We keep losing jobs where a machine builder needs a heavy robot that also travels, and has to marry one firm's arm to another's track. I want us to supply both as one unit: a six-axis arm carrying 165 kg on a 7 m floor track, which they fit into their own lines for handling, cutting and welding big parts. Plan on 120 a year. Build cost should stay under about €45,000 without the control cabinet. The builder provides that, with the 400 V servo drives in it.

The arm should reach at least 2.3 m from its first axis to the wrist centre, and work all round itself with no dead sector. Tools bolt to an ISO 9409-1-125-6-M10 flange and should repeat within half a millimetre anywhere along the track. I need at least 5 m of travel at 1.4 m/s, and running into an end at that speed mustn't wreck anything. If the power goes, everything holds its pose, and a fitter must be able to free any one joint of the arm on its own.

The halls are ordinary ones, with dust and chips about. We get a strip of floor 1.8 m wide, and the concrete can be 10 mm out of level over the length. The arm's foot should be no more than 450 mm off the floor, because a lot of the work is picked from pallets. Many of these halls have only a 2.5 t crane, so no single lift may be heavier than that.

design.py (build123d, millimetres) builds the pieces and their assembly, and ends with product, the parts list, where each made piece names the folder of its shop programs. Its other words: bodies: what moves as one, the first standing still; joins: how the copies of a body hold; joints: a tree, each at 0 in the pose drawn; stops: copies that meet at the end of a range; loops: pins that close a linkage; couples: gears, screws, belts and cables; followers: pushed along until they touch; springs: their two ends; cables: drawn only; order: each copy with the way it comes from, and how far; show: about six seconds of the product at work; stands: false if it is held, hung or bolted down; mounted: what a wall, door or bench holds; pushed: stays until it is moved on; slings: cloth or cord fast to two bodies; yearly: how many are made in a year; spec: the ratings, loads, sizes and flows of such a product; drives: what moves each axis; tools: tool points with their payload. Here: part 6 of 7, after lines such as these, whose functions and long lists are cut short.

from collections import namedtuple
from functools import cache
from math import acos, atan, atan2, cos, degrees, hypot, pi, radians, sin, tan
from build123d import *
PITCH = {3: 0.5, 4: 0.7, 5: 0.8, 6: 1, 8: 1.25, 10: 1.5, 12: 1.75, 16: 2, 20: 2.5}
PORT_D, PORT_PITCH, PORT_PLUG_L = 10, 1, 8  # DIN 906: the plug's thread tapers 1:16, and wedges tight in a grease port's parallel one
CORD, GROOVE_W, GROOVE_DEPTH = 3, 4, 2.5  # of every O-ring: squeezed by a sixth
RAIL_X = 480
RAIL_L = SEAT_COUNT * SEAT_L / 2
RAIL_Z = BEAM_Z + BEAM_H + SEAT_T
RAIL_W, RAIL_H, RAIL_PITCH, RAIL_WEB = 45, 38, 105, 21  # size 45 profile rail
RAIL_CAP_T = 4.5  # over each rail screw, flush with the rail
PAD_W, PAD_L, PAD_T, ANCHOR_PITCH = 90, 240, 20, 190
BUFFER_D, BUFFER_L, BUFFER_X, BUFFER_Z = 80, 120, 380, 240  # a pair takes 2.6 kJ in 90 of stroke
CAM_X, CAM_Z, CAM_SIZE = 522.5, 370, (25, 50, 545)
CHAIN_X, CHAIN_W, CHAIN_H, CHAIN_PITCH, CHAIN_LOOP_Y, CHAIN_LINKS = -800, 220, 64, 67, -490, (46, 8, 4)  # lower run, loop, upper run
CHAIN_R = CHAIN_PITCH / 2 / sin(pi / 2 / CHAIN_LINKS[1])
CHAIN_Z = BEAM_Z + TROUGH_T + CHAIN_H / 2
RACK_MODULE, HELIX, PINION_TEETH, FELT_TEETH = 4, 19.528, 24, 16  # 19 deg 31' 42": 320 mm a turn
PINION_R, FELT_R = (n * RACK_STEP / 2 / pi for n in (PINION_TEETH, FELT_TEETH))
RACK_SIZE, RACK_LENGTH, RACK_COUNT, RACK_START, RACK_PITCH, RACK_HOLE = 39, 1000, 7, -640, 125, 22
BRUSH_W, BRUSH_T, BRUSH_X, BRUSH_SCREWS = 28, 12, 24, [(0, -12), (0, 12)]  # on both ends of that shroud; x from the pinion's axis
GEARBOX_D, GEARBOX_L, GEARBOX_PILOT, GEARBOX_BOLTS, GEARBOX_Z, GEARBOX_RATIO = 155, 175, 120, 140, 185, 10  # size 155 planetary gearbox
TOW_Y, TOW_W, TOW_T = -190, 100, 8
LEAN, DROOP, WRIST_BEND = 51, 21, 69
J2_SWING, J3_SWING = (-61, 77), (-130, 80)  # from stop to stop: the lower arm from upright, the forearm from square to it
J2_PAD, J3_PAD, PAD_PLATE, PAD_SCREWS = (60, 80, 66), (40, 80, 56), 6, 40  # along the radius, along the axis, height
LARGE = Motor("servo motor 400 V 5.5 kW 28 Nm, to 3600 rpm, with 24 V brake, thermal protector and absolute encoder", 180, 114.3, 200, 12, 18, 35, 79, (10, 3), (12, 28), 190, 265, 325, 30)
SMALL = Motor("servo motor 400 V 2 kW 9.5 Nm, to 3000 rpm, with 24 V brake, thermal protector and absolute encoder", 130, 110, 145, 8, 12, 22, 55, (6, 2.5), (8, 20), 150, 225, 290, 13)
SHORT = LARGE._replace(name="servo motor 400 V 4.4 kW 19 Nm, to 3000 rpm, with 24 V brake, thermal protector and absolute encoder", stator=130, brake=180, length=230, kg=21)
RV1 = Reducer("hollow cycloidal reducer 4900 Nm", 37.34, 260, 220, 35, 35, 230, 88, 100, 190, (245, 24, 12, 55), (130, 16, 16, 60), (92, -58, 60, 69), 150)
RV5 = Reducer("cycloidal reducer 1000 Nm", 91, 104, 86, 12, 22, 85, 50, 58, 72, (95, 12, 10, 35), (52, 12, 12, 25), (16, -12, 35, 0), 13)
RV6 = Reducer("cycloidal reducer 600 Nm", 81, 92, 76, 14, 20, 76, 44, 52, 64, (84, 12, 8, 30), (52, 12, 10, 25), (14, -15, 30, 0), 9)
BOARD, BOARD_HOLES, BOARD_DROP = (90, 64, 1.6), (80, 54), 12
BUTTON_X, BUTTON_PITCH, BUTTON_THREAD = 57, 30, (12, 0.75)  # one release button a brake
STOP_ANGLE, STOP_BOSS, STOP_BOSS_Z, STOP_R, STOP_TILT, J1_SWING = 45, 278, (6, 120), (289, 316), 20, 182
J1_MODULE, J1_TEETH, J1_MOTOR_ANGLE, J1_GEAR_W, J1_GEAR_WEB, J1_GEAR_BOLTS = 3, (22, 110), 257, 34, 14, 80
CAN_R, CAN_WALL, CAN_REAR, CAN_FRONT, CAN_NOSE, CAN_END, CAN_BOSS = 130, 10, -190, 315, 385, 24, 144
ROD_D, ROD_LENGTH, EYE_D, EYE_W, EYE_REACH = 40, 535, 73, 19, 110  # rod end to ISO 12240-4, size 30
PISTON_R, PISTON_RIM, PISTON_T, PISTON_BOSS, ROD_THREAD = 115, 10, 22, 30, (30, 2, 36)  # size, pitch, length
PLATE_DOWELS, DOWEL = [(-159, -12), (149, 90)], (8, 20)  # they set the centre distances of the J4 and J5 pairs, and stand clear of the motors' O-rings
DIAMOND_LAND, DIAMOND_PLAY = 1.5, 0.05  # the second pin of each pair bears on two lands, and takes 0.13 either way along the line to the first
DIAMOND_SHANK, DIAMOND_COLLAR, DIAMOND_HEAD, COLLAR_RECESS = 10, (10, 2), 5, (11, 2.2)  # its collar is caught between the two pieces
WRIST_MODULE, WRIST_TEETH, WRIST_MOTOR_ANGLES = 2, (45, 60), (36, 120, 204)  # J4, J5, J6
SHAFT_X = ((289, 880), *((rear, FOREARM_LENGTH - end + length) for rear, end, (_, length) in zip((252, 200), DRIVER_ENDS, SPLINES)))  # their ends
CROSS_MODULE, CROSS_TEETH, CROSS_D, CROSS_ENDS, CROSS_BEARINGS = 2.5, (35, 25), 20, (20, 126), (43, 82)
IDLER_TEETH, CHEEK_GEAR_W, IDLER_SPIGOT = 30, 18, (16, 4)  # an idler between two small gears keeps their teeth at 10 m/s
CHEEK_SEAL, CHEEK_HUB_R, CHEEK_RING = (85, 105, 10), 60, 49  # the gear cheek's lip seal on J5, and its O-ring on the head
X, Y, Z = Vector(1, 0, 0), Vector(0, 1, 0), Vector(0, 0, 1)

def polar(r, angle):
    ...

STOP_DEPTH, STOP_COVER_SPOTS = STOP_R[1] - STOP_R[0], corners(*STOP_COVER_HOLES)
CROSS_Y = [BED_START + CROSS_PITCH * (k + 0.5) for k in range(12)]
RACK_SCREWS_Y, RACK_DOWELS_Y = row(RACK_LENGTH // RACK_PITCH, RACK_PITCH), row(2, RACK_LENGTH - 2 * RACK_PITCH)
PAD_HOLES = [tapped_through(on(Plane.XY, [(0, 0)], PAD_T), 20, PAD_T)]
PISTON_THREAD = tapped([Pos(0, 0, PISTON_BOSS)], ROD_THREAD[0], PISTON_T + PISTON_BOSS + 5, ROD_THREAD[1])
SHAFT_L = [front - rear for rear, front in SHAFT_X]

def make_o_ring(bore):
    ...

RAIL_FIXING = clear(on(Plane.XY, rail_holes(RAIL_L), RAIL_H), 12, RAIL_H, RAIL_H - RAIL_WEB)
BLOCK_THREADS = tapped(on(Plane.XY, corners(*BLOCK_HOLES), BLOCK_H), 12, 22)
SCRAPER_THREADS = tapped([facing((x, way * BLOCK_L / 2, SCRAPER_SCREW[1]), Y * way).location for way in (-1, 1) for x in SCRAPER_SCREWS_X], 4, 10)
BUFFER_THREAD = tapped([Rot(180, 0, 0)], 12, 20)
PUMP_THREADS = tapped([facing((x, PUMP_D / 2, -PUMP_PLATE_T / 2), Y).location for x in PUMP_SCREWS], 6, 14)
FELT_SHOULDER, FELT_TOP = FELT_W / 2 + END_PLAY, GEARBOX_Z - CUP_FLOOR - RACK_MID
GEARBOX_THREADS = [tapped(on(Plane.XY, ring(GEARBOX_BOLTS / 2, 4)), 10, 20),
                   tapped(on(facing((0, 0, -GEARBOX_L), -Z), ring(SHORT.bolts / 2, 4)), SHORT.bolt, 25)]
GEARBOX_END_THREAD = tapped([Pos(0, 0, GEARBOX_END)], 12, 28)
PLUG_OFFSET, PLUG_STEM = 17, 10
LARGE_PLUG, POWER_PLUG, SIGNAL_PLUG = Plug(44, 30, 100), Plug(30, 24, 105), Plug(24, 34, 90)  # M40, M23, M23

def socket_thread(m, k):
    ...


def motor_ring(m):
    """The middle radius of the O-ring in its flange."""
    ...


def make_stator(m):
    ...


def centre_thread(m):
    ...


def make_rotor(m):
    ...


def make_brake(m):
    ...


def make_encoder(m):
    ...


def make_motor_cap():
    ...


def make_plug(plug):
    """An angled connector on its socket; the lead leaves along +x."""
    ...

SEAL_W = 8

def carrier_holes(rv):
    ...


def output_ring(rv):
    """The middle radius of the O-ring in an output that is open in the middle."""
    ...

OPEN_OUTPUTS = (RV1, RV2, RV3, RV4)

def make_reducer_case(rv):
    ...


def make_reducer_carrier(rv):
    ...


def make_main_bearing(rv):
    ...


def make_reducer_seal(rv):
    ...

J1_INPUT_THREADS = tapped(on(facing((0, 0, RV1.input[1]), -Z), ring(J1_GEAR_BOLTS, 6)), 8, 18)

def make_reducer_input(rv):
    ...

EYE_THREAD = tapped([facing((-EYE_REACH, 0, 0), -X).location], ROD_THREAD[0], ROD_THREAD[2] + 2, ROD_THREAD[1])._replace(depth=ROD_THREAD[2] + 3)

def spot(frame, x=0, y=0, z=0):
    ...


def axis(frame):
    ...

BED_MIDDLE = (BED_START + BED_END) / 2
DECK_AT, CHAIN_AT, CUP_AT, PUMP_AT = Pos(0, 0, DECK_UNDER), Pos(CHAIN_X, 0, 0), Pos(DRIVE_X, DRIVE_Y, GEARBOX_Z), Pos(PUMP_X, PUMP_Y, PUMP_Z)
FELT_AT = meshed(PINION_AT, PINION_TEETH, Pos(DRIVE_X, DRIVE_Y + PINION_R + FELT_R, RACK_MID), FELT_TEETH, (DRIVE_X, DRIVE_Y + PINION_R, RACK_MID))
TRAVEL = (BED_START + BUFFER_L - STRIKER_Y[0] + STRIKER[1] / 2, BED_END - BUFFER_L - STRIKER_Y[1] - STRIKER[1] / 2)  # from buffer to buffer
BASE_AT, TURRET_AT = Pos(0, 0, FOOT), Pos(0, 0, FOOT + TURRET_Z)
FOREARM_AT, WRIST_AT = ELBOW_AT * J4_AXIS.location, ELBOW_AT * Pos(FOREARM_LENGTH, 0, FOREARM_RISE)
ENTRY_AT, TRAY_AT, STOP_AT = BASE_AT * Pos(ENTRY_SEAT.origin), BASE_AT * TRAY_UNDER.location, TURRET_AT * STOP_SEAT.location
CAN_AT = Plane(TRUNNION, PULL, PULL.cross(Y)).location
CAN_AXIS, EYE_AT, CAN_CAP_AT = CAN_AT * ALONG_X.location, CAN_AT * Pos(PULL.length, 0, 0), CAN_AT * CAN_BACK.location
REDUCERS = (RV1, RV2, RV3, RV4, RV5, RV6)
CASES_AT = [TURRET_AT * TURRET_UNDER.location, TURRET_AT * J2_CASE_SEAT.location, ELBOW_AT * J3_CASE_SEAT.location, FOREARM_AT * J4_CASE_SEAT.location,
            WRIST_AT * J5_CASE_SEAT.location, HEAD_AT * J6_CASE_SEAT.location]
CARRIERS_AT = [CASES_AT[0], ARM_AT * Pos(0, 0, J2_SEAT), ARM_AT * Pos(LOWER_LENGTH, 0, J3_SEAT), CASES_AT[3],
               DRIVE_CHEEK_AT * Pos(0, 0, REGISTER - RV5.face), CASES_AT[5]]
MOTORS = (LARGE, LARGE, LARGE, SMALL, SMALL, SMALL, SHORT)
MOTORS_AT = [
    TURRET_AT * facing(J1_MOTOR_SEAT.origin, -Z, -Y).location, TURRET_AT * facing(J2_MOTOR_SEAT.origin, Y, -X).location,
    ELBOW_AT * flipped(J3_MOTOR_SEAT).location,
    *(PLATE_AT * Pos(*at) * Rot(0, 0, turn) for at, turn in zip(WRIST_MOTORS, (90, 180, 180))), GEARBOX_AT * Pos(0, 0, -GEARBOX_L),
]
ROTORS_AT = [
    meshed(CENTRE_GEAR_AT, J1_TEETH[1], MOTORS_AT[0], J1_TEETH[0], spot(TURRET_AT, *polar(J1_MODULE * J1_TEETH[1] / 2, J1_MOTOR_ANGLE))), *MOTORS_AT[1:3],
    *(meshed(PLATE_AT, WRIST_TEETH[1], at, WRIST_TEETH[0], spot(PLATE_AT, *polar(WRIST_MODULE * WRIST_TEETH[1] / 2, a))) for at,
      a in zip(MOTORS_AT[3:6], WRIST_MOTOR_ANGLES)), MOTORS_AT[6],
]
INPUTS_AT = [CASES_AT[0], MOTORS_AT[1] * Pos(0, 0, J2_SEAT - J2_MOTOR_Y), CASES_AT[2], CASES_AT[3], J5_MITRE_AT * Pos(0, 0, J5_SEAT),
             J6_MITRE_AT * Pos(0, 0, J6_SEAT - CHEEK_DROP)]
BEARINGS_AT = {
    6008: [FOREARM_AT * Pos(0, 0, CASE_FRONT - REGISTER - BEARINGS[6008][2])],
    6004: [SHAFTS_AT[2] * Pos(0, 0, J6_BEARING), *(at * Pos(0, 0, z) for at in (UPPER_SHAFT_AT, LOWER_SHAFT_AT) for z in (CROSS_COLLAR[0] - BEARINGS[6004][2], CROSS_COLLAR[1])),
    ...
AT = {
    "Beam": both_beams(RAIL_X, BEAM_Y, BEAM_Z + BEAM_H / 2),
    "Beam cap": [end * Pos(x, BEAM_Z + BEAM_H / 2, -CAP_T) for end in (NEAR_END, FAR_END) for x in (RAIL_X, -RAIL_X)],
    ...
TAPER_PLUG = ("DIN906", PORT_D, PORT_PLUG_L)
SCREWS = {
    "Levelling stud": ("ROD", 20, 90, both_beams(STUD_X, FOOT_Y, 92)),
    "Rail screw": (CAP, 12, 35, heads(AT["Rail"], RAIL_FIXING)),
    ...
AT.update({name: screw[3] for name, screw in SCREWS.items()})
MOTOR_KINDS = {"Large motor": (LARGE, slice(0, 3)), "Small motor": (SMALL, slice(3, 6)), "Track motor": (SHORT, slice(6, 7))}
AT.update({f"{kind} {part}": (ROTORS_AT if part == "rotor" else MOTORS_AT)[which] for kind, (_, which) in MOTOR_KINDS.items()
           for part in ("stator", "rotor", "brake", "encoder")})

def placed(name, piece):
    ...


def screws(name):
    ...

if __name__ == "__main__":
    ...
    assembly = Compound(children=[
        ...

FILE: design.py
        *screws("J4 case screw"),  # J4 case screw
        *screws("J4 output screw"),  # J4 output screw
        *screws("J4 motor screw"),  # J4 motor screw

        CASES_AT[4] * make_reducer_case(RV5),  # J5 reducer case-1
        CARRIERS_AT[4] * make_reducer_carrier(RV5),  # J5 reducer carrier-1
        INPUTS_AT[4] * make_reducer_input(RV5),  # J5 reducer input-1
        *placed("J5 main bearing", make_main_bearing(RV5)),  # J5 main bearing
        CASES_AT[4] * Pos(0, 0, RV5.body_end - SEAL_W) * make_reducer_seal(RV5),  # J5 seal-1
        CASES_AT[4] * Pos(0, 0, -RV5.rear / 2) * make_o_ring(2 * (RV5.spigot - GROOVE_DEPTH)),  # J5 case ring-1
        *screws("J5 case screw"),  # J5 case screw
        *screws("J5 output screw"),  # J5 output screw
        *screws("J5 motor screw"),  # J5 motor screw
        CASES_AT[5] * make_reducer_case(RV6),  # J6 reducer case-1
        CARRIERS_AT[5] * make_reducer_carrier(RV6),  # J6 reducer carrier-1
        INPUTS_AT[5] * make_reducer_input(RV6),  # J6 reducer input-1
        *placed("J6 main bearing", make_main_bearing(RV6)),  # J6 main bearing
        CASES_AT[5] * Pos(0, 0, RV6.body_end - SEAL_W) * make_reducer_seal(RV6),  # J6 seal-1
        CASES_AT[5] * Pos(0, 0, -RV6.rear / 2) * make_o_ring(2 * (RV6.spigot - GROOVE_DEPTH)),  # J6 case ring-1
        *screws("J6 case screw"),  # J6 case screw
        *screws("J6 output screw"),  # J6 output screw
        *screws("J6 motor screw"),  # J6 motor screw
        *placed("Large motor stator", make_stator(LARGE)),  # Large motor stator
        *placed("Large motor rotor", make_rotor(LARGE)),  # Large motor rotor
        *placed("Large motor brake", make_brake(LARGE)),  # Large motor brake
        *placed("Large motor encoder", make_encoder(LARGE)),  # Large motor encoder
        *placed("Small motor stator", make_stator(SMALL)),  # Small motor stator
        *placed("Small motor rotor", make_rotor(SMALL)),  # Small motor rotor
        *placed("Small motor brake", make_brake(SMALL)),  # Small motor brake
        *placed("Small motor encoder", make_encoder(SMALL)),  # Small motor encoder
        *placed("Track motor stator", make_stator(SHORT)),  # Track motor stator
        *placed("Track motor rotor", make_rotor(SHORT)),  # Track motor rotor
        *placed("Track motor brake", make_brake(SHORT)),  # Track motor brake
        *placed("Track motor encoder", make_encoder(SHORT)),  # Track motor encoder
        *placed("Large motor ring", make_o_ring(2 * motor_ring(LARGE) - CORD)),  # Large motor ring
        *placed("Small motor ring", make_o_ring(2 * motor_ring(SMALL) - CORD)),  # Small motor ring
        *placed("Motor cap", make_motor_cap()),  # Motor cap
        *placed("Large power plug", make_plug(LARGE_PLUG)),  # Large power plug
        *placed("Power plug", make_plug(POWER_PLUG)),  # Power plug
        *placed("Signal plug", make_plug(SIGNAL_PLUG)),  # Signal plug
    ])


# ================================================================ Product
def every(*names):
    """The copies of those pieces; a name with a number is one copy."""
    return [c for n in names for c in ([n] if n.rpartition("-")[2].isdigit() else [f"{n}-{k + 1}" for k in range(len(AT.get(n, "1")))])]


def made(material, finish, *names, **words):
    return {n: {"folder": n.lower().replace(" ", "_"), "material": material, "finish": finish, **words} for n in names}


def inner_threads(*holes):
    return [{"male": False, "d": h.thread, "pitch": h.pitch, "from": spot(p), "to": spot(p, z=-h.thread_depth)} for h in holes for p in h.places if h.thread]


def bought(name, finish, grams, *holes, material="steel", **words):
    threads = inner_threads(*holes)
    return {"bought": name, "finish": finish, "material": material, "grams": round(grams), **({"threads": threads} if threads else {}), **words}


def o_ring(bore):
    return {"bought": f"ORING {bore:g}x{CORD}"}


def male(size, pitch, start, end):
    return {"male": True, "d": size, "pitch": pitch, "from": [0, 0, start], "to": [0, 0, end]}


S235, S355, CASE_STEEL, ALLOY, PLATE = "mild steel S235", "structural steel S355", "case-hardening steel 16MnCr5", "alloy steel 42CrMo4", "aluminium 6061-T6"
SHAFTING, GREY_IRON, DUCTILE, CAST_ALUMINIUM = "hardened shaft steel", "cast iron", "ductile iron", "aluminium A356"
BLACK = "#2b2c2e paint"
SPRINGS = ("Outer spring", "Inner spring", "Core spring")
PUMP, FELT = "automatic oil lubricator 24 V 20 W, 2 l, with timer and gauge", "felt lubricating pinion m4 z16 helical, on its axle"
CONNECTOR = "size 24B modular connector with hood and locking levers, keyed: 9 x 70 A, 12 x 40 A and 12 x 10 A for power, or 72 poles for signals"
ROD_EYE, PUSH_BUTTON = "maintenance-free rod end 30, female M30 x 2", "momentary push button 12 mm, 24 V 2 A, IP65, with a guard bezel"
GEARBOX = f"size {GEARBOX_D} planetary gearbox {GEARBOX_RATIO}:1, 450 Nm"
RACK_SET = f"hardened and ground helical rack and pinion set m{RACK_MODULE} z{PINION_TEETH}, in lengths of {RACK_LENGTH}"
PIECES = {
    **made(S235, BLACK, "Beam", "Beam cap", "Rail seat", "Rack seat", "Cross member", "Trough bearer", "Foot", "Near end plate", "Far end plate", "Limit cam",
           "Side guard", "Bed cover", "Chain trough",
           "Deck", "Riser", "Striker", "Pusher block", "Pinion guard", "Plug shield", "Pump bracket", "Base lid", "Cable tray", "Stop cover", "Shoulder cover", "Elbow cover"),
    **made(S235, "zinc steel", "Tow bracket"),
    **made(S235, BLACK, "Foot pad", threads=inner_threads(PAD_HOLES[0]._replace(thread_depth=PAD_T))),
    **made(S355, BLACK, "Lifting lug", "Drive cup", "Stop lever", "Balancer cap", "Drive cheek"),
    **made(S355, "steel", "Pinion washer", "Mitre cartridge"),
    **made(S235, "steel", "Mitre shim", "Driver shim", "Cartridge shim", "Bearing retainer"),
    **made(S355, "steel", "Spring piston", threads=inner_threads(PISTON_THREAD._replace(thread_depth=PISTON_T + PISTON_BOSS))),
    **made(SHAFTING, "steel", "J4 shaft"),
    **made("phosphor bronze", "bronze", "Thrust ring"),
    **made(CASE_STEEL, "steel", "J1 pinion", "J1 centre gear", "J4 pinion", "J5 pinion", "J6 pinion", "J4 wheel", "J5 wheel", "J6 wheel",
           "Upper cheek gear", "Cheek idler", "Lower cheek gear"),
    **made(ALLOY, "blackened steel", "Trunnion pin", "Rod pin", "Tool flange", "Guide tube"),
    **made(ALLOY, "steel", "J5 shaft", "J6 shaft", "Cross shaft", "Idler pin", "J1 pinion cap", "Wrist pinion cap"),
    **made(ALLOY, "chrome", "Pull rod", threads=[male(*ROD_THREAD[:2], z + way * 5, z + way * ROD_THREAD[2]) for z, way in ((0, -1), (ROD_LENGTH, 1))]),
    **made("spring steel", "blackened steel", *SPRINGS),
    **made(GREY_IRON, BLACK, "Base"),
    **made(DUCTILE, BLACK, "Turret", "Balancer can", "Lower arm", "Wrist body", "Wrist head"),
    **made(CAST_ALUMINIUM, BLACK, "Elbow housing", "Forearm tube"),
    **made(PLATE, BLACK, "Motor plate", "Gear cheek", "Wrist cover"),
    **made("FR4", "green plastic", "Brake board"),
    **{name: {"bought": f"{standard} M{size}x{length}", **({} if standard == "ROD" else {"finish": "blackened steel"})} for name,
       (standard, size, length, _) in SCREWS.items() if standard != TAPER_PLUG[0]},
    **{name: bought(f"hexagon socket taper plug DIN 906 M{PORT_D} x {PORT_PITCH}", "blackened steel", 4, threads=[male(PORT_D, PORT_PITCH, 0, -PORT_PLUG_L)])
       for name, screw in SCREWS.items() if screw[:3] == TAPER_PLUG},
    "Levelling nut": {"bought": "ISO4032 M20"}, "Lock nut": {"bought": "ISO4032 M20"}, "Mesh nut": {"bought": "ISO4032 M10"},
    "Cup washer": {"bought": "ISO7089 M12"}, "Standoff": {"bought": f"STANDOFF M3x{BOARD_DROP}"},
    "Base dowel": {"bought": "ISO2338 16x40"}, "Cheek dowel": {"bought": "ISO2338 8x20"}, "Rack dowel": {"bought": "ISO2338 8x60"},
    "Plate dowel": {"bought": "ISO2338 8x20"}, "Lever pin": {"bought": "ISO2338 20x50"},
    "Diamond pin": bought(f"hardened diamond locating pin with collar, shank {DOWEL[0]} m6 x {DIAMOND_SHANK}, head {DOWEL[0] - DIAMOND_PLAY} x {DIAMOND_HEAD}", "steel", 6),
    "Release button": bought(PUSH_BUTTON, "steel", 9, threads=[male(*BUTTON_THREAD, 0, -14)]),
    "Button nut": bought("thin nut M12 x 0.75", "nickel", 2, material="brass", threads=[{**male(*BUTTON_THREAD, 0, 3), "male": False}]),
    "Rail": bought(f"size 45 profile rail, {RAIL_L:g} long", "steel", 10.4 * RAIL_L),
    "Rack": bought(RACK_SET, "steel", 10700), "Track pinion": bought(RACK_SET, "steel", 2400),
    "Guide block": bought("size 45 flanged recirculating-ball guide block", "steel", 2800, BLOCK_THREADS, SCRAPER_THREADS),
    "Rail cap": bought(f"steel cap for the screw holes of a size 45 rail, 20 x {RAIL_CAP_T}", "steel", 11),
    "Rail scraper": bought("steel scraper for a size 45 guide block", "steel", 41),
    "Rack brush": bought(f"strip brush {BRUSH_W} x {RACK_SIZE} x {BRUSH_T}, nylon bristles 18 long", "black plastic", 18, material="PA6"),
    "Buffer": bought(f"cellular polyurethane buffer {BUFFER_D} x {BUFFER_L}, 1.3 kJ, on a steel plate, M12", "black rubber", 750, BUFFER_THREAD,
                     material="polyurethane"),
    "Energy chain": bought("energy chain 64 x 220, pitch 67, R175, with end brackets", "black plastic", 13500, material="PA6-GF30"),
    "Gearbox case": bought(GEARBOX, BLACK, 13000, *GEARBOX_THREADS), "Gearbox input": bought(GEARBOX, "steel", 1100),
    "Gearbox output": bought(GEARBOX, "steel", 5900, GEARBOX_END_THREAD),
    "Felt axle": bought(FELT, "steel", 70, threads=[male(8, PITCH[8], FELT_TOP, FELT_TOP + 10)]),
    "Felt pinion": bought(FELT, "#b9a98a felt", 45, material="felt"),
    "Pump body": bought(PUMP, "aluminium", 900, PUMP_THREADS, material="aluminium"), "Pump head": bought(PUMP, "#b4b7ba plastic", 1900, material="ABS"),
    "Pump panel": bought(PUMP, "#4a5f86 plastic", 30, material="ABS"),
    "Pump tank": bought(PUMP, "clear", 400, material="PC"), "Filler cap": bought(PUMP, "#f06a1e plastic", 20, material="PP"),
    "Suction tube": bought(PUMP, "white plastic", 20, material="PP"),
    "Distributor": bought("five-way oil metering distributor", "aluminium", 220, material="aluminium"),
    "Limit switch": bought("inductive limit switch 24 V, 40 x 120, range 20", "#c9cacc plastic", 260, material="PBT-GF30"),
    "Base socket": bought(CONNECTOR, "#a9adb1 paint", 260, material="aluminium"),
    "Connector hood": bought(CONNECTOR, "#a9adb1 paint", 420, material="aluminium"),
    "Tube seal": bought("shaft seal 100 x 125 x 12", "black rubber", 75, material="rubber NBR"),
    "Shaft seal": bought("shaft seal 45 x 62 x 7", "black rubber", 15, material="rubber NBR"),
    "Cheek seal": bought("shaft seal 85 x 105 x 10", "black rubber", 50, material="rubber NBR"), "Cheek ring": o_ring(CHEEK_RING),
    "Bonded seal": bought("bonded sealing washer M8, 8.7 x 14 x 1", "zinc steel", 1),
    "End cap": bought("gearbox end cap 35 x 7", "black rubber", 8, material="rubber NBR"),
    "Grease cup": bought("single-point grease cartridge with elbow, M10", "#c9cacc plastic", 240, threads=[male(10, PITCH[10], 0, -12)]),
    "Rod end": bought(ROD_EYE, "steel", 1030, EYE_THREAD), "Rod end ball": bought(ROD_EYE, "steel", 100),
    "J2 stop pad": bought("solid polyurethane stop block 60 x 80 x 66, 92 Shore A, on a steel plate", "black rubber", 540, material="polyurethane"),
    "J3 stop pad": bought("solid polyurethane stop block 40 x 80 x 56, 92 Shore A, on a steel plate", "black rubber", 320, material="polyurethane"),
    "Rod bush": bought("graphite-plugged bronze bush 40 x 46 x 80", "bronze", 270, material="bronze"),
    "Trunnion bush": bought("graphite-plugged bronze bush 30 x 36 x 18", "bronze", 48, material="bronze"),
    "Cable clamp": bought("split rubber cable clamp 90 x 20, nine holes", "black rubber", 130, material="rubber"),
    "Grommet": bought("split clamping grommet 60 / 36", "black rubber", 45, material="rubber"),
    "Entry frame": bought("split cable entry frame size 24 with gasket and ten grommets, IP65", "black plastic", 130, material="PA6"),
    "Lid gasket": bought("die-cut EPDM foam gasket 152 x 244 x 3", "black rubber", 4, material="foam"),
    "Deck grommet": bought("rubber sleeve grommet 20 / 12 x 40", "black rubber", 10, material="rubber"),
    "Lead clamp": bought("split cable clamp for four leads, 6 to 14", "black plastic", 45, material="PA6"),
    "Harness clip": bought("rubber-lined P-clip 36, M6", "zinc steel", 30),
    "Toothed washer": bought("toothed lock washer DIN 6798 A 8.4", "zinc steel", 1, material="spring steel"),
    "Earth lug": bought("ring terminal M8, 16 mm2", "tin", 8, material="copper"),
    "Large motor ring": o_ring(2 * motor_ring(LARGE) - CORD), "Small motor ring": o_ring(2 * motor_ring(SMALL) - CORD),
    "Junction box": bought("die-cast junction box 150 x 100 x 42 with terminals and glands", "#585d70 paint", 750, material="aluminium"),
    "Key": bought("parallel key DIN 6885-3 6 x 4 x 20", "steel", 4),
    "J5 driving mitre gear": bought("hardened mitre gear m2.5 z30, ground hollow shank 45, spline m1 z28", "steel", 1180),
    "J6 driving mitre gear": bought("hardened mitre gear m2.5 z20, ground hollow shank 25, spline m1 z18", "steel", 200),
    "J5 driven mitre gear": bought("hardened mitre gear m2.5 z30, bore 20", "steel", 380),
    "J6 mitre gear": bought("hardened mitre gear m2.5 z20, bore 20", "steel", 150),
    **{name: bought("retaining ring DIN 472 42 x 1.75", "blackened steel", 5, material="spring steel", flexible=True) for name in ("Circlip", "Idler circlip")},
    **{name: bought("retaining ring DIN 471 20 x 1.2", "blackened steel", 1, material="spring steel", flexible=True) for name in ("J6 shaft circlip", "Idler pin circlip")},
    "Driver circlip": bought("retaining ring DIN 471 45 x 1.75", "blackened steel", 7, material="spring steel", flexible=True),
    "Needle bearing": bought("drawn cup needle roller bearing HK 2516", "steel", 27),
    "Motor cap": bought("blanking cap 36", "#e0b818 plastic", 8, material="PP"),
    "Large power plug": bought("angled M40 power connector 630 V 70 A, keyed", "nickel", 480, material="zinc", threads=[male(20, 1.5, 0, -PLUG_STEM)]),
    "Power plug": bought("angled M23 power connector 630 V 30 A, keyed", "nickel", 210, material="zinc", threads=[male(20, 1.5, 0, -PLUG_STEM)]),
    "Signal plug": bought("angled M23 signal connector, 12 poles, keyed", "nickel", 130, material="zinc", threads=[male(20, 1.5, 0, -PLUG_STEM)]),
}
for number, grams in ((6004, 0), (6905, 42), (6008, 190), (6808, 33), (6909, 130), (6816, 150)):
    for race, share in (("inner", 0.35), ("outer", 0.65)):
        PIECES[f"Bearing {number} {race} ring"] = bought(f"ball bearing {number}-2RS", "steel", share * grams) if grams else {"bought": f"BEARING {number}"}
for k, rv in enumerate(REDUCERS):
    unit, g = f"{rv.name}, {rv.ratio}:1", 1000 * rv.kg
    PIECES.update({
        f"J{k + 1} reducer case": bought(unit, BLACK, 0.328 * g), f"J{k + 1} reducer carrier": bought(unit, BLACK, 0.6 * g, carrier_holes(rv)),
        f"J{k + 1} reducer input": bought(unit, "steel", 0.03 * g, *[J1_INPUT_THREADS] * (rv is RV1)),
        f"J{k + 1} main bearing": bought(unit, "steel", 0.02 * g),
        f"J{k + 1} seal": bought(unit, "black rubber", 0.002 * g, material="rubber FKM"), f"J{k + 1} case ring": o_ring(2 * (rv.spigot - GROOVE_DEPTH)),
        **({f"J{k + 1} output ring": o_ring(2 * output_ring(rv) - CORD)} if rv in OPEN_OUTPUTS else {}),
    })
for kind, (m, _) in MOTOR_KINDS.items():
    g = 1000 * m.kg
    PIECES.update({f"{kind} stator": bought(m.name, BLACK, 0.56 * g), f"{kind} rotor": bought(m.name, "steel", 0.24 * g, centre_thread(m)),
                   f"{kind} brake": bought(m.name, BLACK, 0.16 * g, socket_thread(m, 0)),
                   f"{kind} encoder": bought(m.name, BLACK, 0.04 * g, socket_thread(m, 1))})

AXES = ("J1", "J2", "J3", "J4", "J5", "J6", "Track")
MOTOR_COPIES = dict(zip(AXES, [(kind, n + 1) for kind, (_, which) in MOTOR_KINDS.items() for n in range(which.stop - which.start)]))


def motor(joint, *parts):
    kind, n = MOTOR_COPIES[joint]
    return [f"{kind} {part}-{n}" for part in parts or ("stator", "rotor", "brake", "encoder")]


def power_plug(joint):
    """Its name, which of that name it is, and its size."""
    small = MOTORS[AXES.index(joint)] is SMALL
    alike = [j for j, m in zip(AXES, MOTORS) if (m is SMALL) == small]
    return "Power plug" if small else "Large power plug", alike.index(joint), POWER_PLUG if small else LARGE_PLUG


def plugs(joint):
    name, k, _ = power_plug(joint)
    return [f"{name}-{k + 1}", f"Signal plug-{AXES.index(joint) + 1}"]


def cap(joint):
    return [f"Motor cap-{k + 1}" for k, name in enumerate(("J1", "J2", "J3", "Track")) if name == joint]


def flange_ring(joint):
    """The O-ring of a motor that looks into a greased room."""
    kind, n = MOTOR_COPIES[joint]
    return [f"{kind} ring-{n}"] * (joint != "Track")


def output_seal(joint):
    return [name for name in [f"{joint} output ring"] if name in PIECES]


def standing(joint):
    """What stands still of a motor."""
    return [*motor(joint, "stator", "brake", "encoder"), *plugs(joint), *cap(joint), *flange_ring(joint), f"{joint} motor screw"]


def casing(joint):
    return [f"{joint} {part}" for part in ("reducer case", "main bearing", "seal", "case ring", "case screw")]


def carried(joint):
    return [f"{joint} reducer carrier", *output_seal(joint), f"{joint} output screw"]


def numbered(names, *copies):
    return [f"{name}-{k}" for name in names for k in copies]


EARTH, CLIP, PLUG = ("Toothed washer", "Earth lug", "Earth screw"), ("Harness clip", "Harness clip screw"), ("Wrist plug",)


def rings(race, number, *copies):
    return [f"Bearing {number} {race} ring-{k}" for k in copies or (1,)]


BODIES = {
    "bed": every("Beam"),
    "carriage": every(
        "Deck", "Guide block", "Guide block screw", "Rail scraper", "Scraper screw", "Rack brush", "Brush screw", "Riser", "Striker", "Pusher block", "Mesh screw", "Mesh nut", "Pinion guard", "Pinion guard screw",
        "Deck grommet", "Lead clamp", "Lead clamp screw", *numbered(EARTH, 2, 3), "Drive cup", "Cup washer", "Cup screw", "Gearbox case",
        "Gearbox screw", *standing("Track"),
        "Felt axle", "Tow bracket", "Tow bracket screw", "Chain tow screw", "Plug shield", "Pump bracket", "Bracket screw", "Pump body", "Pump head",
        "Pump panel", "Pump tank", "Suction tube", "Filler cap", "Pump screw", "Distributor",
        "Distributor screw", "Limit switch", "Switch screw", "Base dowel", "Base", "Base screw", "Base lid", "Lid screw", "Base socket", "Connector hood",
        "Socket screw", "Standoff", "Brake board", "Board screw", "Release button", "Button nut", "Lid gasket", "Entry frame", "Entry frame screw",
        "Cable tray", "Tray screw", "Sump plug", "Tube seal", *carried("J1")),
    "track pinion": every("Gearbox output", "Track pinion", "Pinion washer", "Pinion screw"),
    "track rotor": every("Gearbox input", *motor("Track", "rotor")),
    "felt pinion": every("Felt pinion"),
    "turret": every("Turret", *casing("J1"), *casing("J2"), *standing("J1"), *standing("J2"), "Guide tube", "Guide tube screw", "Cable clamp", "Grease cup",
                    "Grease plug", "Trunnion pin", "Trunnion screw", *numbered(CLIP, 1, 2), "J2 stop pad", *numbered(["Stop pad screw"], 1, 2, 3, 4),
                    "Lever pin", "Stop cover", "Stop cover screw"),
    "stop lever": every("Stop lever"),
    "J1 centre gear": every("J1 centre gear", "Centre gear screw", "J1 reducer input"),
    "J1 rotor": every(*motor("J1", "rotor"), "J1 pinion", "J1 pinion cap", "J1 pinion screw"),
    "J2 rotor": every(*motor("J2", "rotor"), "J2 reducer input"),
    "balancer": every("Balancer can", "Balancer cap", "Balancer cap screw", "Rod bush", "Trunnion bush", *SPRINGS),
    "balancer rod": every("Pull rod", "Spring piston", "Rod end"),
    "lower arm": every("Lower arm", *carried("J2"), *carried("J3"), "Rod pin", "Rod end ball", "Rod pin screw", "Shoulder cover", "Elbow cover", "Hub plug",
                       "Hub cover screw", "Grommet"),
    "forearm": every("Elbow housing", *casing("J3"), *casing("J4"), *(n for j in AXES[2:6] for n in standing(j)), "Motor plate", "Motor plate screw",
                     "Junction box", "Junction box screw", "Forearm tube", "Forearm screw", "Gear case plug",
                     "Plate dowel", "Diamond pin-1", "Bearing retainer", "Retainer screw", "End cap", "Shaft seal", *numbered(PLUG, 1, 2), *numbered(CLIP, 3), "J3 stop pad",
                     *numbered(["Stop pad screw"], 5, 6, 7, 8), *rings("outer", 6008), *rings("outer", 6004)),
    "J3 rotor": every(*motor("J3", "rotor"), "J3 reducer input"),
    **{f"J{k} rotor": every(*motor(f"J{k}", "rotor"), f"J{k} pinion", f"Wrist pinion cap-{k - 3}", f"J{k} pinion screw") for k in (4, 5, 6)},
    "J4 shaft": every("J4 shaft", "J4 wheel", "Key-1", "Key-2", *rings("inner", 6008), *rings("outer", 6808), "J4 reducer input"),
    "J5 shaft": every("J5 shaft", "J5 wheel", "Wrist set screw-1", "Key-3", *rings("inner", 6808), *rings("inner", 6909, 1, 2), "J5 driving mitre gear",
                      "Driver circlip", *rings("outer", 6905), "Needle bearing"),
    "J6 shaft": every("J6 shaft", "J6 wheel", "Wrist set screw-2", "Key-4", *rings("inner", 6004), "J6 shaft circlip", *rings("inner", 6905), "Driver shim",
                      "J6 driving mitre gear", "Thrust ring"),
    "wrist": every("Wrist body", *carried("J4"), *casing("J5"), "Mitre cartridge", "Cartridge shim", "Cartridge screw", *rings("outer", 6909, 1, 2),
                   *rings("outer", 6004, 2, 3), "Circlip",
                   *rings("inner", 6816), *numbered(PLUG, 3, 4)),
    "J5 input": every("J5 reducer input", "J5 driven mitre gear"),
    "upper cross shaft": every("Cross shaft-1", "Mitre shim-1", "J6 mitre gear-1", "Upper cheek gear", "Key-5", "Key-6", *rings("inner", 6004, 2, 3)),
    "head": every("Wrist head", *carried("J5"), *casing("J6"), "Drive cheek", "Drive cheek screw", "Gear cheek", "Gear cheek screw", "Cheek dowel",
                  "Wrist cover", "Wrist cover screw", "Idler pin", "Idler pin circlip", "Idler screw", *rings("inner", 6004, 6), *rings("outer", 6004, 4, 5), *rings("outer", 6816),
                  "Diamond pin-2", "Diamond pin-3", "Cheek seal", "Cheek ring", "Bonded seal", *numbered(PLUG, 5, 6, 7, 8)),
    "cheek idler": every("Cheek idler", "Idler circlip", *rings("outer", 6004, 6)),
    "lower cross shaft": every("Cross shaft-2", "Mitre shim-2", "J6 mitre gear-2", "Lower cheek gear", "Key-7", "Key-8", *rings("inner", 6004, 4, 5)),
    "J6 input": every("J6 reducer input", "Mitre shim-3", "J6 mitre gear-3"),
    "flange": every("Tool flange", *carried("J6")),
}


def joined(kind, host, *names):
    return [[copy, host, kind] for copy in every(*names)]


def beam_at(x, y):
    return f"Beam-{1 + 2 * (x < 0) + (y > BED_MIDDLE)}"


# Welds are MAG fillets; the beams are butt-welded. Bed and carriage are straightened and stress-relieved, then their seats are milled and drilled.
# The bed goes out for that, to a gantry mill of 8 m: one set-up and one zero make all nineteen seats, coplanar and straight to 0.03 a metre.
# Elbow housing and forearm tube are solution-treated and aged to T6 before they are machined.
# Lifting: the bed by its four lugs, the carriage by three M20 hoist rings, the arm, folded, by three M16 in the turret, the lower arm by one at its tip.
# Gear case, wrist and head share one fluid grease NLGI 00, and every way out of them has a lip seal, an O-ring or a gasket.
# Cut edges that no program breaks are deburred by hand, 0.2 to 0.5, before the piece is painted or fitted.
# Every screw and the pull rod's two threads go in with threadlocker, the plugs with thread sealant;
# the motor plate, the forearm's root, the idler pin and the wrist cover lie on liquid gasket.
JOINS = [
    ["Beam-1", "Beam-2", "weld"], ["Beam-3", "Beam-4", "weld"],
    *([copy, beam_at(*tuple(spot(at))[:2]), "weld"] for name in ("Beam cap", "Rail seat", "Rack seat", "Trough bearer", "Foot", "Lifting lug") for copy,
      at in zip(every(name), AT[name])),
    *([copy, beam_at(x, y), "weld"] for copy, y in zip(every("Cross member"), CROSS_Y) for x in (1, -1)),
    *joined("weld", "Deck-1", "Riser", "Striker", "Pusher block"),
    *([copy, f"Rack seat-{k // len(RACK_DOWELS_Y) + 1}", "press"] for k, copy in enumerate(every("Rack dowel"))),
    *([copy, f"Rail-{k // len(RAIL_FIXING.places) + 1}", "press"] for k, copy in enumerate(every("Rail cap"))),
    ["Base dowel-1", "Riser-1", "press"], ["Base dowel-2", "Riser-3", "press"], *joined("press", "Base lid-1", "Standoff"), ["Tube seal-1", "Base-1", "press"],
    ["Cable clamp-1", "Guide tube-1", "press"], ["Lever pin-1", "Turret-1", "press"],
    *joined("press", "Deck-1", "Deck grommet"), *joined("press", "Forearm tube-1", "Shaft seal"), ["Track pinion-1", "Gearbox output-1", "press"],
    *joined("press", "Balancer can-1", "Rod bush", "Trunnion bush"), ["Grommet-1", "Shoulder cover-1", "snap"], ["Grommet-2", "Elbow cover-1", "snap"],
    *([cap(j)[0], motor(j, "encoder")[0], "press"] for j in AXES if cap(j)),
    *joined("press", "Elbow housing-1", *rings("outer", 6008), "Plate dowel", "Diamond pin-1"), *joined("press", "Motor plate-1", *rings("outer", 6004), "End cap"),
    *joined("press", "J4 shaft-1", *rings("inner", 6008), "J4 wheel"), *joined("press", "J4 wheel-1", *rings("outer", 6808)),
    *joined("press", "J5 wheel-1", *rings("inner", 6808)), *joined("press", "J6 shaft-1", *rings("inner", 6004)),
    *joined("press", "J5 driving mitre gear-1", *rings("inner", 6909, 1, 2), *rings("outer", 6905), "Needle bearing"),
    *joined("press", "J6 driving mitre gear-1", *rings("inner", 6905)), *joined("press", "Mitre cartridge-1", *rings("outer", 6909, 1, 2)),
    *joined("press", "Wrist body-1", *rings("outer", 6004, 2, 3), *rings("inner", 6816)),
    *joined("press", "Wrist head-1", *rings("outer", 6004, 4, 5), "Cheek dowel", "Diamond pin-2", "Diamond pin-3"),
    *joined("press", "Gear cheek-1", *rings("outer", 6816), "Cheek seal"),
    *joined("press", "Cross shaft-1", *rings("inner", 6004, 2, 3), "J6 mitre gear-1", "Upper cheek gear"),
    *joined("press", "Cross shaft-2", *rings("inner", 6004, 4, 5), "J6 mitre gear-2", "Lower cheek gear"),
    *joined("press", "Idler pin-1", *rings("inner", 6004, 6)), *joined("press", "Cheek idler-1", *rings("outer", 6004, 6)),
    ["Circlip-1", "Wrist body-1", "snap"], ["J6 shaft circlip-1", "J6 shaft-1", "snap"], ["Driver circlip-1", "J5 driving mitre gear-1", "snap"],
    ["Idler circlip-1", "Cheek idler-1", "snap"], ["Idler pin circlip-1", "Idler pin-1", "snap"],
    ["J5 driven mitre gear-1", "J5 reducer input-1", "press"], ["J6 mitre gear-3", "J6 reducer input-1", "press"],
]


def hinge(name, parent, frame, moves=None, way=None, **words):
    return {"name": name, "type": "hinge", "on": parent, "moves": moves or name, "at": spot(frame), "axis": way or axis(frame), **words}


AHEAD = axis(FOREARM_AT)
J2_RANGE, J3_RANGE = [LEAN + a for a in J2_SWING], [a - LEAN - DROOP for a in J3_SWING]
J5_RANGE = (-125 - WRIST_BEND, 125 - WRIST_BEND)
# The ranges of the track and of J1 to J3 run from stop to stop; the controller stays inside them, at 180 degrees on J1. The other ranges are its own.
JOINTS = [
    {"name": "track", "type": "slide", "on": "bed", "moves": "carriage", "at": (RAIL_X, 0, RAIL_Z + RAIL_H / 2), "axis": Y, "range": TRAVEL},
    hinge("J1", "carriage", CASES_AT[0], "turret", Z, range=(-J1_SWING, J1_SWING)), hinge("J2", "turret", CASES_AT[1], "lower arm", range=J2_RANGE),
    hinge("J3", "lower arm", CASES_AT[2], "forearm", range=J3_RANGE),
    hinge("J4", "forearm", CASES_AT[3], "wrist", range=(-360, 360)), hinge("J5", "wrist", CASES_AT[4], "head", range=J5_RANGE),
    hinge("J6", "head", CASES_AT[5], "flange", range=(-360, 360)),
    hinge("track pinion", "carriage", CUP_AT), hinge("track rotor", "carriage", ROTORS_AT[6], way=Z), hinge("felt pinion", "carriage", FELT_AT),
    hinge("J1 centre gear", "turret", TURRET_AT), hinge("J1 rotor", "turret", ROTORS_AT[0], way=Z), hinge("J2 rotor", "turret", ROTORS_AT[1]),
    *(hinge(f"J{k + 1} rotor", "forearm", ROTORS_AT[k]) for k in range(2, 6)),
    hinge("J4 shaft", "forearm", BEARINGS_AT[6008][0]), hinge("J5 shaft", "forearm", BEARINGS_AT[6909][0], way=AHEAD),
    hinge("J6 shaft", "forearm", BEARINGS_AT[6004][0]),
    hinge("J5 input", "wrist", INPUTS_AT[4]), hinge("upper cross shaft", "head", BEARINGS_AT[6004][1], way=-Y),
    hinge("cheek idler", "head", BEARINGS_AT[6004][5], way=-Y), hinge("lower cross shaft", "head", BEARINGS_AT[6004][3], way=-Y), hinge("J6 input", "head", INPUTS_AT[5]),
    hinge("stop lever", "turret", STOP_AT * Pos(0, 0, -STOP_DEPTH / 2), range=(-STOP_TILT, STOP_TILT), holds_by="load"), hinge("balancer", "turret", CAN_AT, way=Y),
    {"name": "balancer rod", "type": "slide", "on": "balancer", "moves": "balancer rod", "at": spot(CAN_AT, CAN_NOSE), "axis": axis(CAN_AXIS)},
]


def couple(follows, drive, ratio, follower, driver, **words):
    return {"follows": follows, "drive": drive, "ratio": ratio, "between": every(follower, driver), **words}


COUPLES = [
    couple("track pinion", "track", -degrees(1 / PINION_R), "Track pinion", "Rack-1"),
    couple("felt pinion", "track pinion", -PINION_TEETH / FELT_TEETH, "Felt pinion", "Track pinion"),
    couple("track rotor", "track pinion", GEARBOX_RATIO, "Gearbox input", "Gearbox output", unit=True),
    *(couple(follows, f"J{k + 1}", way * rv.ratio, f"J{k + 1} reducer input", f"J{k + 1} reducer carrier", unit=True)
      for k, (follows, way, rv) in enumerate(zip(("J1 centre gear", "J2 rotor", "J3 rotor", "J4 shaft", "J5 input", "J6 input"),
                                                 (-1, 1, -1, 1, 1, 1), REDUCERS))),
    couple("J1 rotor", "J1 centre gear", -J1_TEETH[1] / J1_TEETH[0], "J1 pinion", "J1 centre gear"),
    couple("J5 shaft", "J5 input", 1, "J5 driving mitre gear", "J5 driven mitre gear"),
    couple("lower cross shaft", "J6 input", -1, "J6 mitre gear-2", "J6 mitre gear-3"),
    couple("cheek idler", "lower cross shaft", -CROSS_TEETH[1] / IDLER_TEETH, "Cheek idler", "Lower cheek gear"),
    couple("upper cross shaft", "cheek idler", -IDLER_TEETH / CROSS_TEETH[0], "Upper cheek gear", "Cheek idler"),
    couple("J6 shaft", "upper cross shaft", 1, "J6 driving mitre gear", "J6 mitre gear-1"),
    *(couple(f"J{k} rotor", f"J{k} shaft", -WRIST_TEETH[1] / WRIST_TEETH[0], f"J{k} pinion", f"J{k} wheel") for k in (4, 5, 6)),
]


def drive(joint, rated, peak, speed, **words):
    return {"joint": joint.replace("Track", "track"), "by": motor(joint, "stator", "rotor"), "rated": rated, "peak": peak, "speed": speed,
            "brake": True, **words}


# Rated: the motor's torque through its gearing, less losses, and no more than the reducer's. J2 has the balancer's help besides.
DRIVES = [drive("Track", 3400, 8800, 1600), drive("J1", 3900, 9800, 96), drive("J2", 4900, 12200, 93), drive("J3", 4200, 10200, 97),
          drive("J4", 900, 2300, 148), drive("J5", 900, 2300, 148, **{"with": "J4"}), drive("J6", 560, 1400, 233, **{"with": "J5"})]


# ---- Order of assembly
def put(way, travel, *names):
    return {"put": [c for n in names for c in ([n] if n[0] == "@" else every(n))], "from": way, "travel": travel}


def first(*names):
    return {"put": every(*names)}


def by_path(path, *names):
    return {"put": [c for n in names for c in ([n] if n[0] == "@" else every(n))], "path": path}


def group(name, *steps):
    return {"group": name, "steps": list(steps)}


def along(name, travel, way=Z, only=slice(None)):
    """Steps that bring each copy in along one of its own axes."""
    ways = {}
    for copy, at in list(zip(every(name), AT[name]))[only]:
        ways.setdefault(tuple(round(c, 6) for c in spot(at, *way) - spot(at)), []).append(copy)
    return [put(w, travel, *copies) for w, copies in ways.items()]


def screw_in(*names, only=slice(None)):
    return [step for name in names for step in along(name, SCREWS[name][2] + 25, only=only)]


def screw_in_from_the_side(name, centre):
    """Screws that have something in front of them come in toward their bolt circle's centre."""
    outward = lambda at: (spot(at) - spot(centre) - axis(at) * axis(at).dot(spot(at) - spot(centre))).normalized()
    return [by_path([axis(at) * (SCREWS[name][2] + 20), outward(at) * 100], copy) for copy, at in zip(every(name), AT[name])]


def one_by_one(way, travel, name):
    return [put(way, travel, copy) for copy in every(name)]


def bearing(number, k, way, travel):
    return put(way, travel, *rings("inner", number, k), *rings("outer", number, k))


def fit_reducer(joint, way, travel, *fittings):
    """It gets its O-rings and its input's gear on the bench."""
    out = axis(CASES_AT[AXES.index(joint)])
    unit = first(*(f"{joint} {part}" for part in ("reducer case", "reducer carrier", "reducer input", "main bearing", "seal")))
    return [group(f"{joint} reducer", unit, put(-out, 160, f"{joint} case ring"), *(put(out, 20, name) for name in output_seal(joint)), *fittings),
            put(way, travel, f"@{joint} reducer")]


def fit_motor(joint, *with_pinion):
    k = AXES.index(joint)
    back = -axis(MOTORS_AT[k])
    return [
        group(f"{joint} motor", first(*motor(joint)), *(put(back, 20, c) for c in cap(joint)), *(put(-back, 100, c) for c in flange_ring(joint)), *with_pinion),
        put(back, 130, f"@{joint} motor"),
        *screw_in(f"{joint} motor screw"), put(axis(AT["Signal plug"][k]), 30, *plugs(joint)),
    ]


def only(k, count=1):
    return slice(k * count, (k + 1) * count)


def screw_down(names, k):
    """An earth lug or a clip, and its screw."""
    return [*(step for name in names[:-1] for step in along(name, 20, only=only(k))), *screw_in(names[-1], only=only(k))]


def stop_pads(joint, k):
    return [*along(f"{joint} stop pad", 20), *along("Stop pad screw", 20 + J2_PAD[2], only=only(k, 4))]


BED = group(
    "bed", first("Beam-1"), put(Y, 50, "Beam-2"), put(-X, 50, "Cross member"), put(-X, 50, "Beam-3"), put(-X, 50, "Beam-4"), *along("Beam cap", 40),
    *one_by_one(Z, 50, "Rail seat"), *one_by_one(-X, 50, "Rack seat"),
    put(-Z, 30, "Trough bearer"), *along("Foot", 50, Y), *along("Lifting lug", 50, X),
)
CARRIAGE = group(
    "carriage", first("Deck"), put(Z, 50, "Riser", "Pusher block"), put(-Z, 50, "Striker"), put(Z, 40, "Base dowel"),
    put(-Z, 50, "Drive cup"), put(Z, 20, "Cup washer"), *screw_in("Cup screw"),
    group("gearbox", first("Gearbox case", "Gearbox input", "Gearbox output"), put(-Z, 70, "Track pinion"), put(-Z, 20, "Pinion washer"), *screw_in("Pinion screw")),
    put(Z, 300, "@gearbox"), *screw_in("Gearbox screw"), put(-Z, 70, "Felt axle", "Felt pinion"),
    put(-Z, 110, "Pinion guard"), *screw_in("Pinion guard screw"), *along("Rack brush", 30), *screw_in("Brush screw"), put(Z, 50, "Deck grommet"),
    put(Z, 30, "Pump bracket", "Plug shield"), *screw_in("Bracket screw"), *fit_motor("Track"),
    put(-Y, 50, "Pump body", "Pump head", "Pump panel", "Pump tank", "Suction tube", "Filler cap"), *screw_in("Pump screw"), put(Z, 30, "Distributor", "Limit switch"),
    *screw_in("Distributor screw", "Switch screw"),
)

TRACK = [
    first("Foot pad"), *screw_in("Levelling stud"), put(Z, 70, "Levelling nut"), BED, put(Z, 100, "@bed"), put(Z, 50, "Lock nut"), *screw_down(EARTH, 0),
    *one_by_one(Z, 60, "Rail"), *screw_in("Rail screw"), put(Z, 40, "Rail cap"), *one_by_one(Z, 150, "Rack"), *screw_in("Rack screw"), put(Z, 80, "Rack dowel"),
    put(Z, 200, "Bed cover"), *screw_in("Bed cover screw"),
    *(step for k, travel in enumerate((1100, 1100, 500, 500)) for step in (
        group(f"scraped block {k + 1}", first(f"Guide block-{k + 1}"), *along("Rail scraper", 20, Y, only(k)), *screw_in("Scraper screw", only=only(k, 2))),
        put(-Y, travel, f"@scraped block {k + 1}"))), *along("Side guard", 60, X), *screw_in("Guard screw"),
    put(Z, 120, "Chain trough"), *screw_in("Trough screw"),
    CARRIAGE, by_path([Z * 9 - X * 9.5, Z * 250], "@carriage"), *screw_in("Guide block screw"),
    group("mesh screw", first("Mesh screw"), put(X, 70, "Mesh nut")), put(-X, 65, "@mesh screw"),  # the mesh is set here, with the cup screws eased
    *(step for k, (end, way) in enumerate((("Near", -Y), ("Far", Y))) for step in (
        group(f"{end} end", first(f"{end} end plate"), put(-way, 20, *every("Buffer")[only(k, 2)], f"Limit cam-{k + 1}"),
              *screw_in("Buffer screw", "Cam screw", only=only(k, 2))),
        put(way, CAM_SIZE[2] + 20, f"@{end} end"), *screw_in("End plate screw", only=only(k, 8)))),
    put(Z, 150, "Energy chain"), *screw_in("Chain anchor screw"), put(Y, 90, "Tow bracket"),
    *screw_in("Tow bracket screw", "Chain tow screw"), *screw_down(EARTH, 1),
    put(Z, 50, "Lead clamp"), *screw_in("Lead clamp screw"),
]
TURRET = group(
    "turret", first("Turret"), *fit_reducer("J1", -Z, 120, put(Z, 20, "J1 centre gear"), *screw_in("Centre gear screw")), *screw_in("J1 case screw"),
    *fit_reducer("J2", Y, 150), *screw_in("J2 case screw"), put(-Y, 30, "Grease cup"), *screw_in("Grease plug"), *stop_pads("J2", 0),
    *(put(axis(STOP_AT), 60, name) for name in ("Lever pin", "Stop lever", "Stop cover")), *screw_in("Stop cover screw"),
    *fit_motor("J1", put(-Z, 90, "J1 pinion"), put(-Z, 20, "J1 pinion cap"), *screw_in("J1 pinion screw")), *fit_motor("J2"),
)
# A press closes the balancer over its springs, and it is pinned to the upright lower arm with its jack screw in;
BALANCER = group(
    "balancer", first("Balancer can"), put(axis(CAN_AXIS), 100, "Rod bush"), *along("Trunnion bush", 30), put(-axis(CAN_AXIS), 500, *SPRINGS),
    group("pull rod", first("Pull rod"), put(-axis(CAN_AXIS), 50, "Spring piston")), put(-axis(CAN_AXIS), 780, "@pull rod"),
    put(axis(CAN_AXIS), 50, "Rod end", "Rod end ball"), put(-axis(CAN_AXIS), 20, "Balancer cap"), *screw_in("Balancer cap screw"),
)


def cross_shaft(k):
    side = Plane(AT["Cross shaft"][k]).x_dir
    return [group(f"cross shaft {k + 1}", first(f"Cross shaft-{k + 1}"), bearing(6004, 2 * k + 2, -Y, 50), bearing(6004, 2 * k + 3, Y, 50),
                  put(Y, 40, f"Mitre shim-{k + 1}"), put(side, 10, f"Key-{2 * k + 5}", f"Key-{2 * k + 6}")), put(-Y, 110, f"@cross shaft {k + 1}")]


def drive_shaft(k, fitting):
    """The J5 or J6 shaft gets its wheel on the bench, and slides in from the elbow."""
    name = f"J{k + 4} shaft"
    return [group(name, first(name), put(Y, 10, f"Key-{k + 2}"), *fitting, *screw_in("Wrist set screw", only=only(k - 1))),
            put(-AHEAD, SHAFT_X[k][1] - 180, f"@{name}")]


HEAD_GROUP = group(
    "head", first("Wrist head"), *along("Cheek dowel", 20), *along("Diamond pin", 20, only=slice(1, 3)),
    by_path([Y * 20, -Z * 120], "J6 mitre gear-2"), *cross_shaft(1),
    *fit_reducer("J6", -Z, 60, put(Z, 30, "Mitre shim-3"), put(Z, 30, "J6 mitre gear-3")), *screw_in(*PLUG, only=only(2, 2)), *screw_in("J6 case screw"),
    put(-Z, 20, "Tool flange"), *screw_in("J6 output screw"),
)
DRIVING_GEARS = group(
    "driving gears", first("Mitre cartridge"), put(AHEAD, 170, "Cartridge shim"),
    group("J5 driver", first("J5 driving mitre gear"), put(AHEAD, 110, "Needle bearing"), bearing(6909, 1, -AHEAD, 150)), put(AHEAD, 150, "@J5 driver"),
    bearing(6909, 2, -AHEAD, 50), put(-AHEAD, 40, "Driver circlip"),
    group("J6 driver", first("J6 driving mitre gear"), put(-AHEAD, 110, "Driver shim"), bearing(6905, 1, -AHEAD, 110)), put(AHEAD, 110, "@J6 driver"),
)
GEAR_CHEEK = group(
    "gear cheek", first("Gear cheek"), bearing(6816, 1, Y, 30), put(Y, 20, "Cheek seal"), put(Y, 20, "Cheek ring"), *screw_in(*PLUG, only=only(3, 2)),
    group("idler", first("Cheek idler"), bearing(6004, 6, Y, 30), put(Y, 20, "Idler circlip"), put(Y, 30, "Idler pin"), put(-Y, 20, "Idler pin circlip")),
    put(-Y, 40, "@idler"), *screw_in("Idler screw"),
)
# The wrist is built and shimmed on the bench, and goes onto the three shafts as a unit.
WRIST = group(
    "wrist", first("Wrist body"), DRIVING_GEARS, put(-AHEAD, 220, "@driving gears"), *screw_in("Cartridge screw"),
    *fit_reducer("J4", -AHEAD, 20), *screw_in("J4 output screw"), *screw_in(*PLUG, only=only(1, 2)),
    by_path([AHEAD * 15, Y * 120], "J6 mitre gear-1"), *cross_shaft(0), put(-Y, 40, "Circlip"),
    *fit_reducer("J5", Y, 60, put(-Y, 30, "J5 driven mitre gear")), *screw_in("J5 case screw"),
    HEAD_GROUP, put(-Z, 60, "@head"), put(Y, 30, "Drive cheek"), *screw_in("J5 output screw", "Drive cheek screw"),
    GEAR_CHEEK, put(-Y, 50, "@gear cheek"), put(-Y, 40, "Bonded seal"), *screw_in("Gear cheek screw"),
    put(-Y, 40, "Upper cheek gear"), put(-Y, 40, "Lower cheek gear"), put(-Y, 20, "Wrist cover"), *screw_in("Wrist cover screw"),
)
FOREARM = group(
    "forearm", first("Elbow housing"), *fit_reducer("J3", Y, 180), *screw_in("J3 case screw"), *stop_pads("J3", 1),
    group("J4 shaft", first("J4 shaft"), bearing(6008, 1, -AHEAD, 60), put(Y, 10, "Key-1")), put(AHEAD, 70, "@J4 shaft"), put(-AHEAD, 130, "J4 wheel"),
    group("forearm tube", first("Forearm tube"), put(-AHEAD, 20, "Shaft seal-1"), put(AHEAD, 120, "Shaft seal-2"), *screw_in(*PLUG, only=only(0, 2))),
    put(AHEAD, 580, "@forearm tube"),
    *screw_in("Forearm screw"), put(Y, 10, "Key-2"),
    *drive_shaft(1, [group("J5 wheel", first("J5 wheel"), bearing(6808, 1, AHEAD, 20)), put(-AHEAD, 60, "@J5 wheel")]),
    *drive_shaft(2, [put(-AHEAD, 60, "J6 wheel"), put(AHEAD, SHAFT_L[2], "Thrust ring")]), put(-AHEAD, 20, "Plate dowel", "Diamond pin-1"),
    group("motor plate", first("Motor plate"), bearing(6004, 1, AHEAD, 20), put(AHEAD, 20, "Bearing retainer"), *screw_in("Retainer screw")),
    put(-AHEAD, 30, "@motor plate"), *screw_in("Motor plate screw"), put(-AHEAD, 20, "J6 shaft circlip"), put(-AHEAD, 20, "End cap"),
    WRIST, put(AHEAD, 320, "@wrist"), *screw_in_from_the_side("J4 case screw", FOREARM_AT),
    *(step for k in (4, 5, 6) for step in fit_motor(f"J{k}", put(AHEAD, 70, f"J{k} pinion"), put(AHEAD, 20, f"Wrist pinion cap-{k - 3}"),
                                                    *screw_in(f"J{k} pinion screw"))),
    *screw_in("Gear case plug"), *fit_motor("J3"), put(-Y, 20, "Junction box"), *screw_in("Junction box screw"), *screw_down(CLIP, 2),
)
LID_GROUP = group(
    "lid", first("Base lid"), put(Z, 20, "Standoff"), put(Z, 30, "Release button"), put(-Z, 25, "Button nut"), put(-Z, 20, "Brake board"), *screw_in("Board screw"),
    *(put(Z, 40, f"Base socket-{k}", f"Connector hood-{k}") for k in (1, 2)), *screw_in("Socket screw"),
)
ROBOT = group(
    "robot", first("Base"), put(Z, 30, "Tube seal"), *screw_in("Sump plug"), put(-Z, 110, "Entry frame"), *screw_in("Entry frame screw"),
    *screw_down(EARTH, 2), put(Z, 20, "Lid gasket"), LID_GROUP, put(Z, 50, "@lid"), *screw_in("Lid screw"), TURRET,
    put(Z, 90, "@turret"), *screw_in("J1 output screw"), put(Z, 290, "Guide tube"), *screw_in("Guide tube screw"), put(Z, 40, "Cable clamp"),
    put(-Z, 20, "Cable tray"), *screw_in("Tray screw"),
    put(Y, 30, "Lower arm"), *screw_in("J2 output screw"), BALANCER, put(-axis(CAN_AXIS), 800, "@balancer"), *along("Trunnion pin", 90),
    *screw_in("Trunnion screw"),
    by_path([-Y * 60, -X * 130, Z * 400], "Rod pin"), put(-Y, 330, "Rod pin screw"), FOREARM, put(-Y, 30, "@forearm"), *screw_in("J3 output screw", "Hub plug"),
    *(step for k, name in enumerate(("Shoulder cover", "Elbow cover")) for step in (put(Y, 20, name), put(Y, 20, f"Grommet-{k + 1}"))),
    *screw_in("Hub cover screw"), *screw_down(CLIP, 0), *screw_down(CLIP, 1),
)


# ---- Cables and pipes
Station = namedtuple("Station", "at way")


def cable(d, finish, *runs):
    """runs: a body, and the points or stations that it carries."""
    stops = [(body, p if isinstance(p, Station) else Station(Vector(p), None)) for body, *spots in runs for p in spots]
    legs = [(b.at - a.at).normalized() for (_, a), (_, b) in zip(stops, stops[1:])]
    ways = [(u + v).normalized() for u, v in zip(legs[:1] + legs, legs + legs[-1:])]
    return {"d": d, "finish": finish, "through": [[body, p.at, way if p.way is None else p.way] for (body, p), way in zip(stops, ways)]}


def bent(radii, *points):
    """Stations along straight legs, with an arc at each corner: of one radius, or each of its own."""
    points, radii = [Vector(p) for p in points], radii if isinstance(radii, list) else [radii] * len(points)
    legs = [(b - a).normalized() for a, b in zip(points, points[1:])]
    stations = [Station(points[0], legs[0])]
    for p, u, v, radius in zip(points[1:], legs, legs[1:], radii):
        half = acos(u.dot(v)) / 2
        reach, crown = radius * tan(half), (v - u).normalized() * (radius / cos(half) - radius)
        stations += [Station(p - u * reach, u), Station(p + crown, (u + v).normalized()), Station(p + v * reach, v)]
    stations.append(Station(points[-1], legs[-1]))
    return stations[:1] + [b for a, b in zip(stations, stations[1:]) if (b.at - a.at).length > 2]


def lead_out(joint, k, straight=22):
    """Into the back of a motor's power or signal plug."""
    name, n, plug = ("Signal plug", AXES.index(joint), SIGNAL_PLUG) if k else power_plug(joint)
    return [spot(AT[name][n], plug.length + reach, 0, plug.rise) for reach in (straight, 0)]


def through_chain(x):
    loop = [(CHAIN_X + x, CHAIN_LOOP_Y + y, CHAIN_Z + CHAIN_R + z) for y, z in (polar(CHAIN_R - 3, a) for a in (270, 225, 180, 135, 90))]
    return ("bed", *((CHAIN_X + x, y, CHAIN_Z + 3) for y in (CROSS_Y[5] + 200, CROSS_Y[2], CHAIN_LOOP_Y + 150)), *loop[:3]), ("carriage", *loop[3:],
        (CHAIN_X + x, TOW_Y + 20, loop[-1][2]))
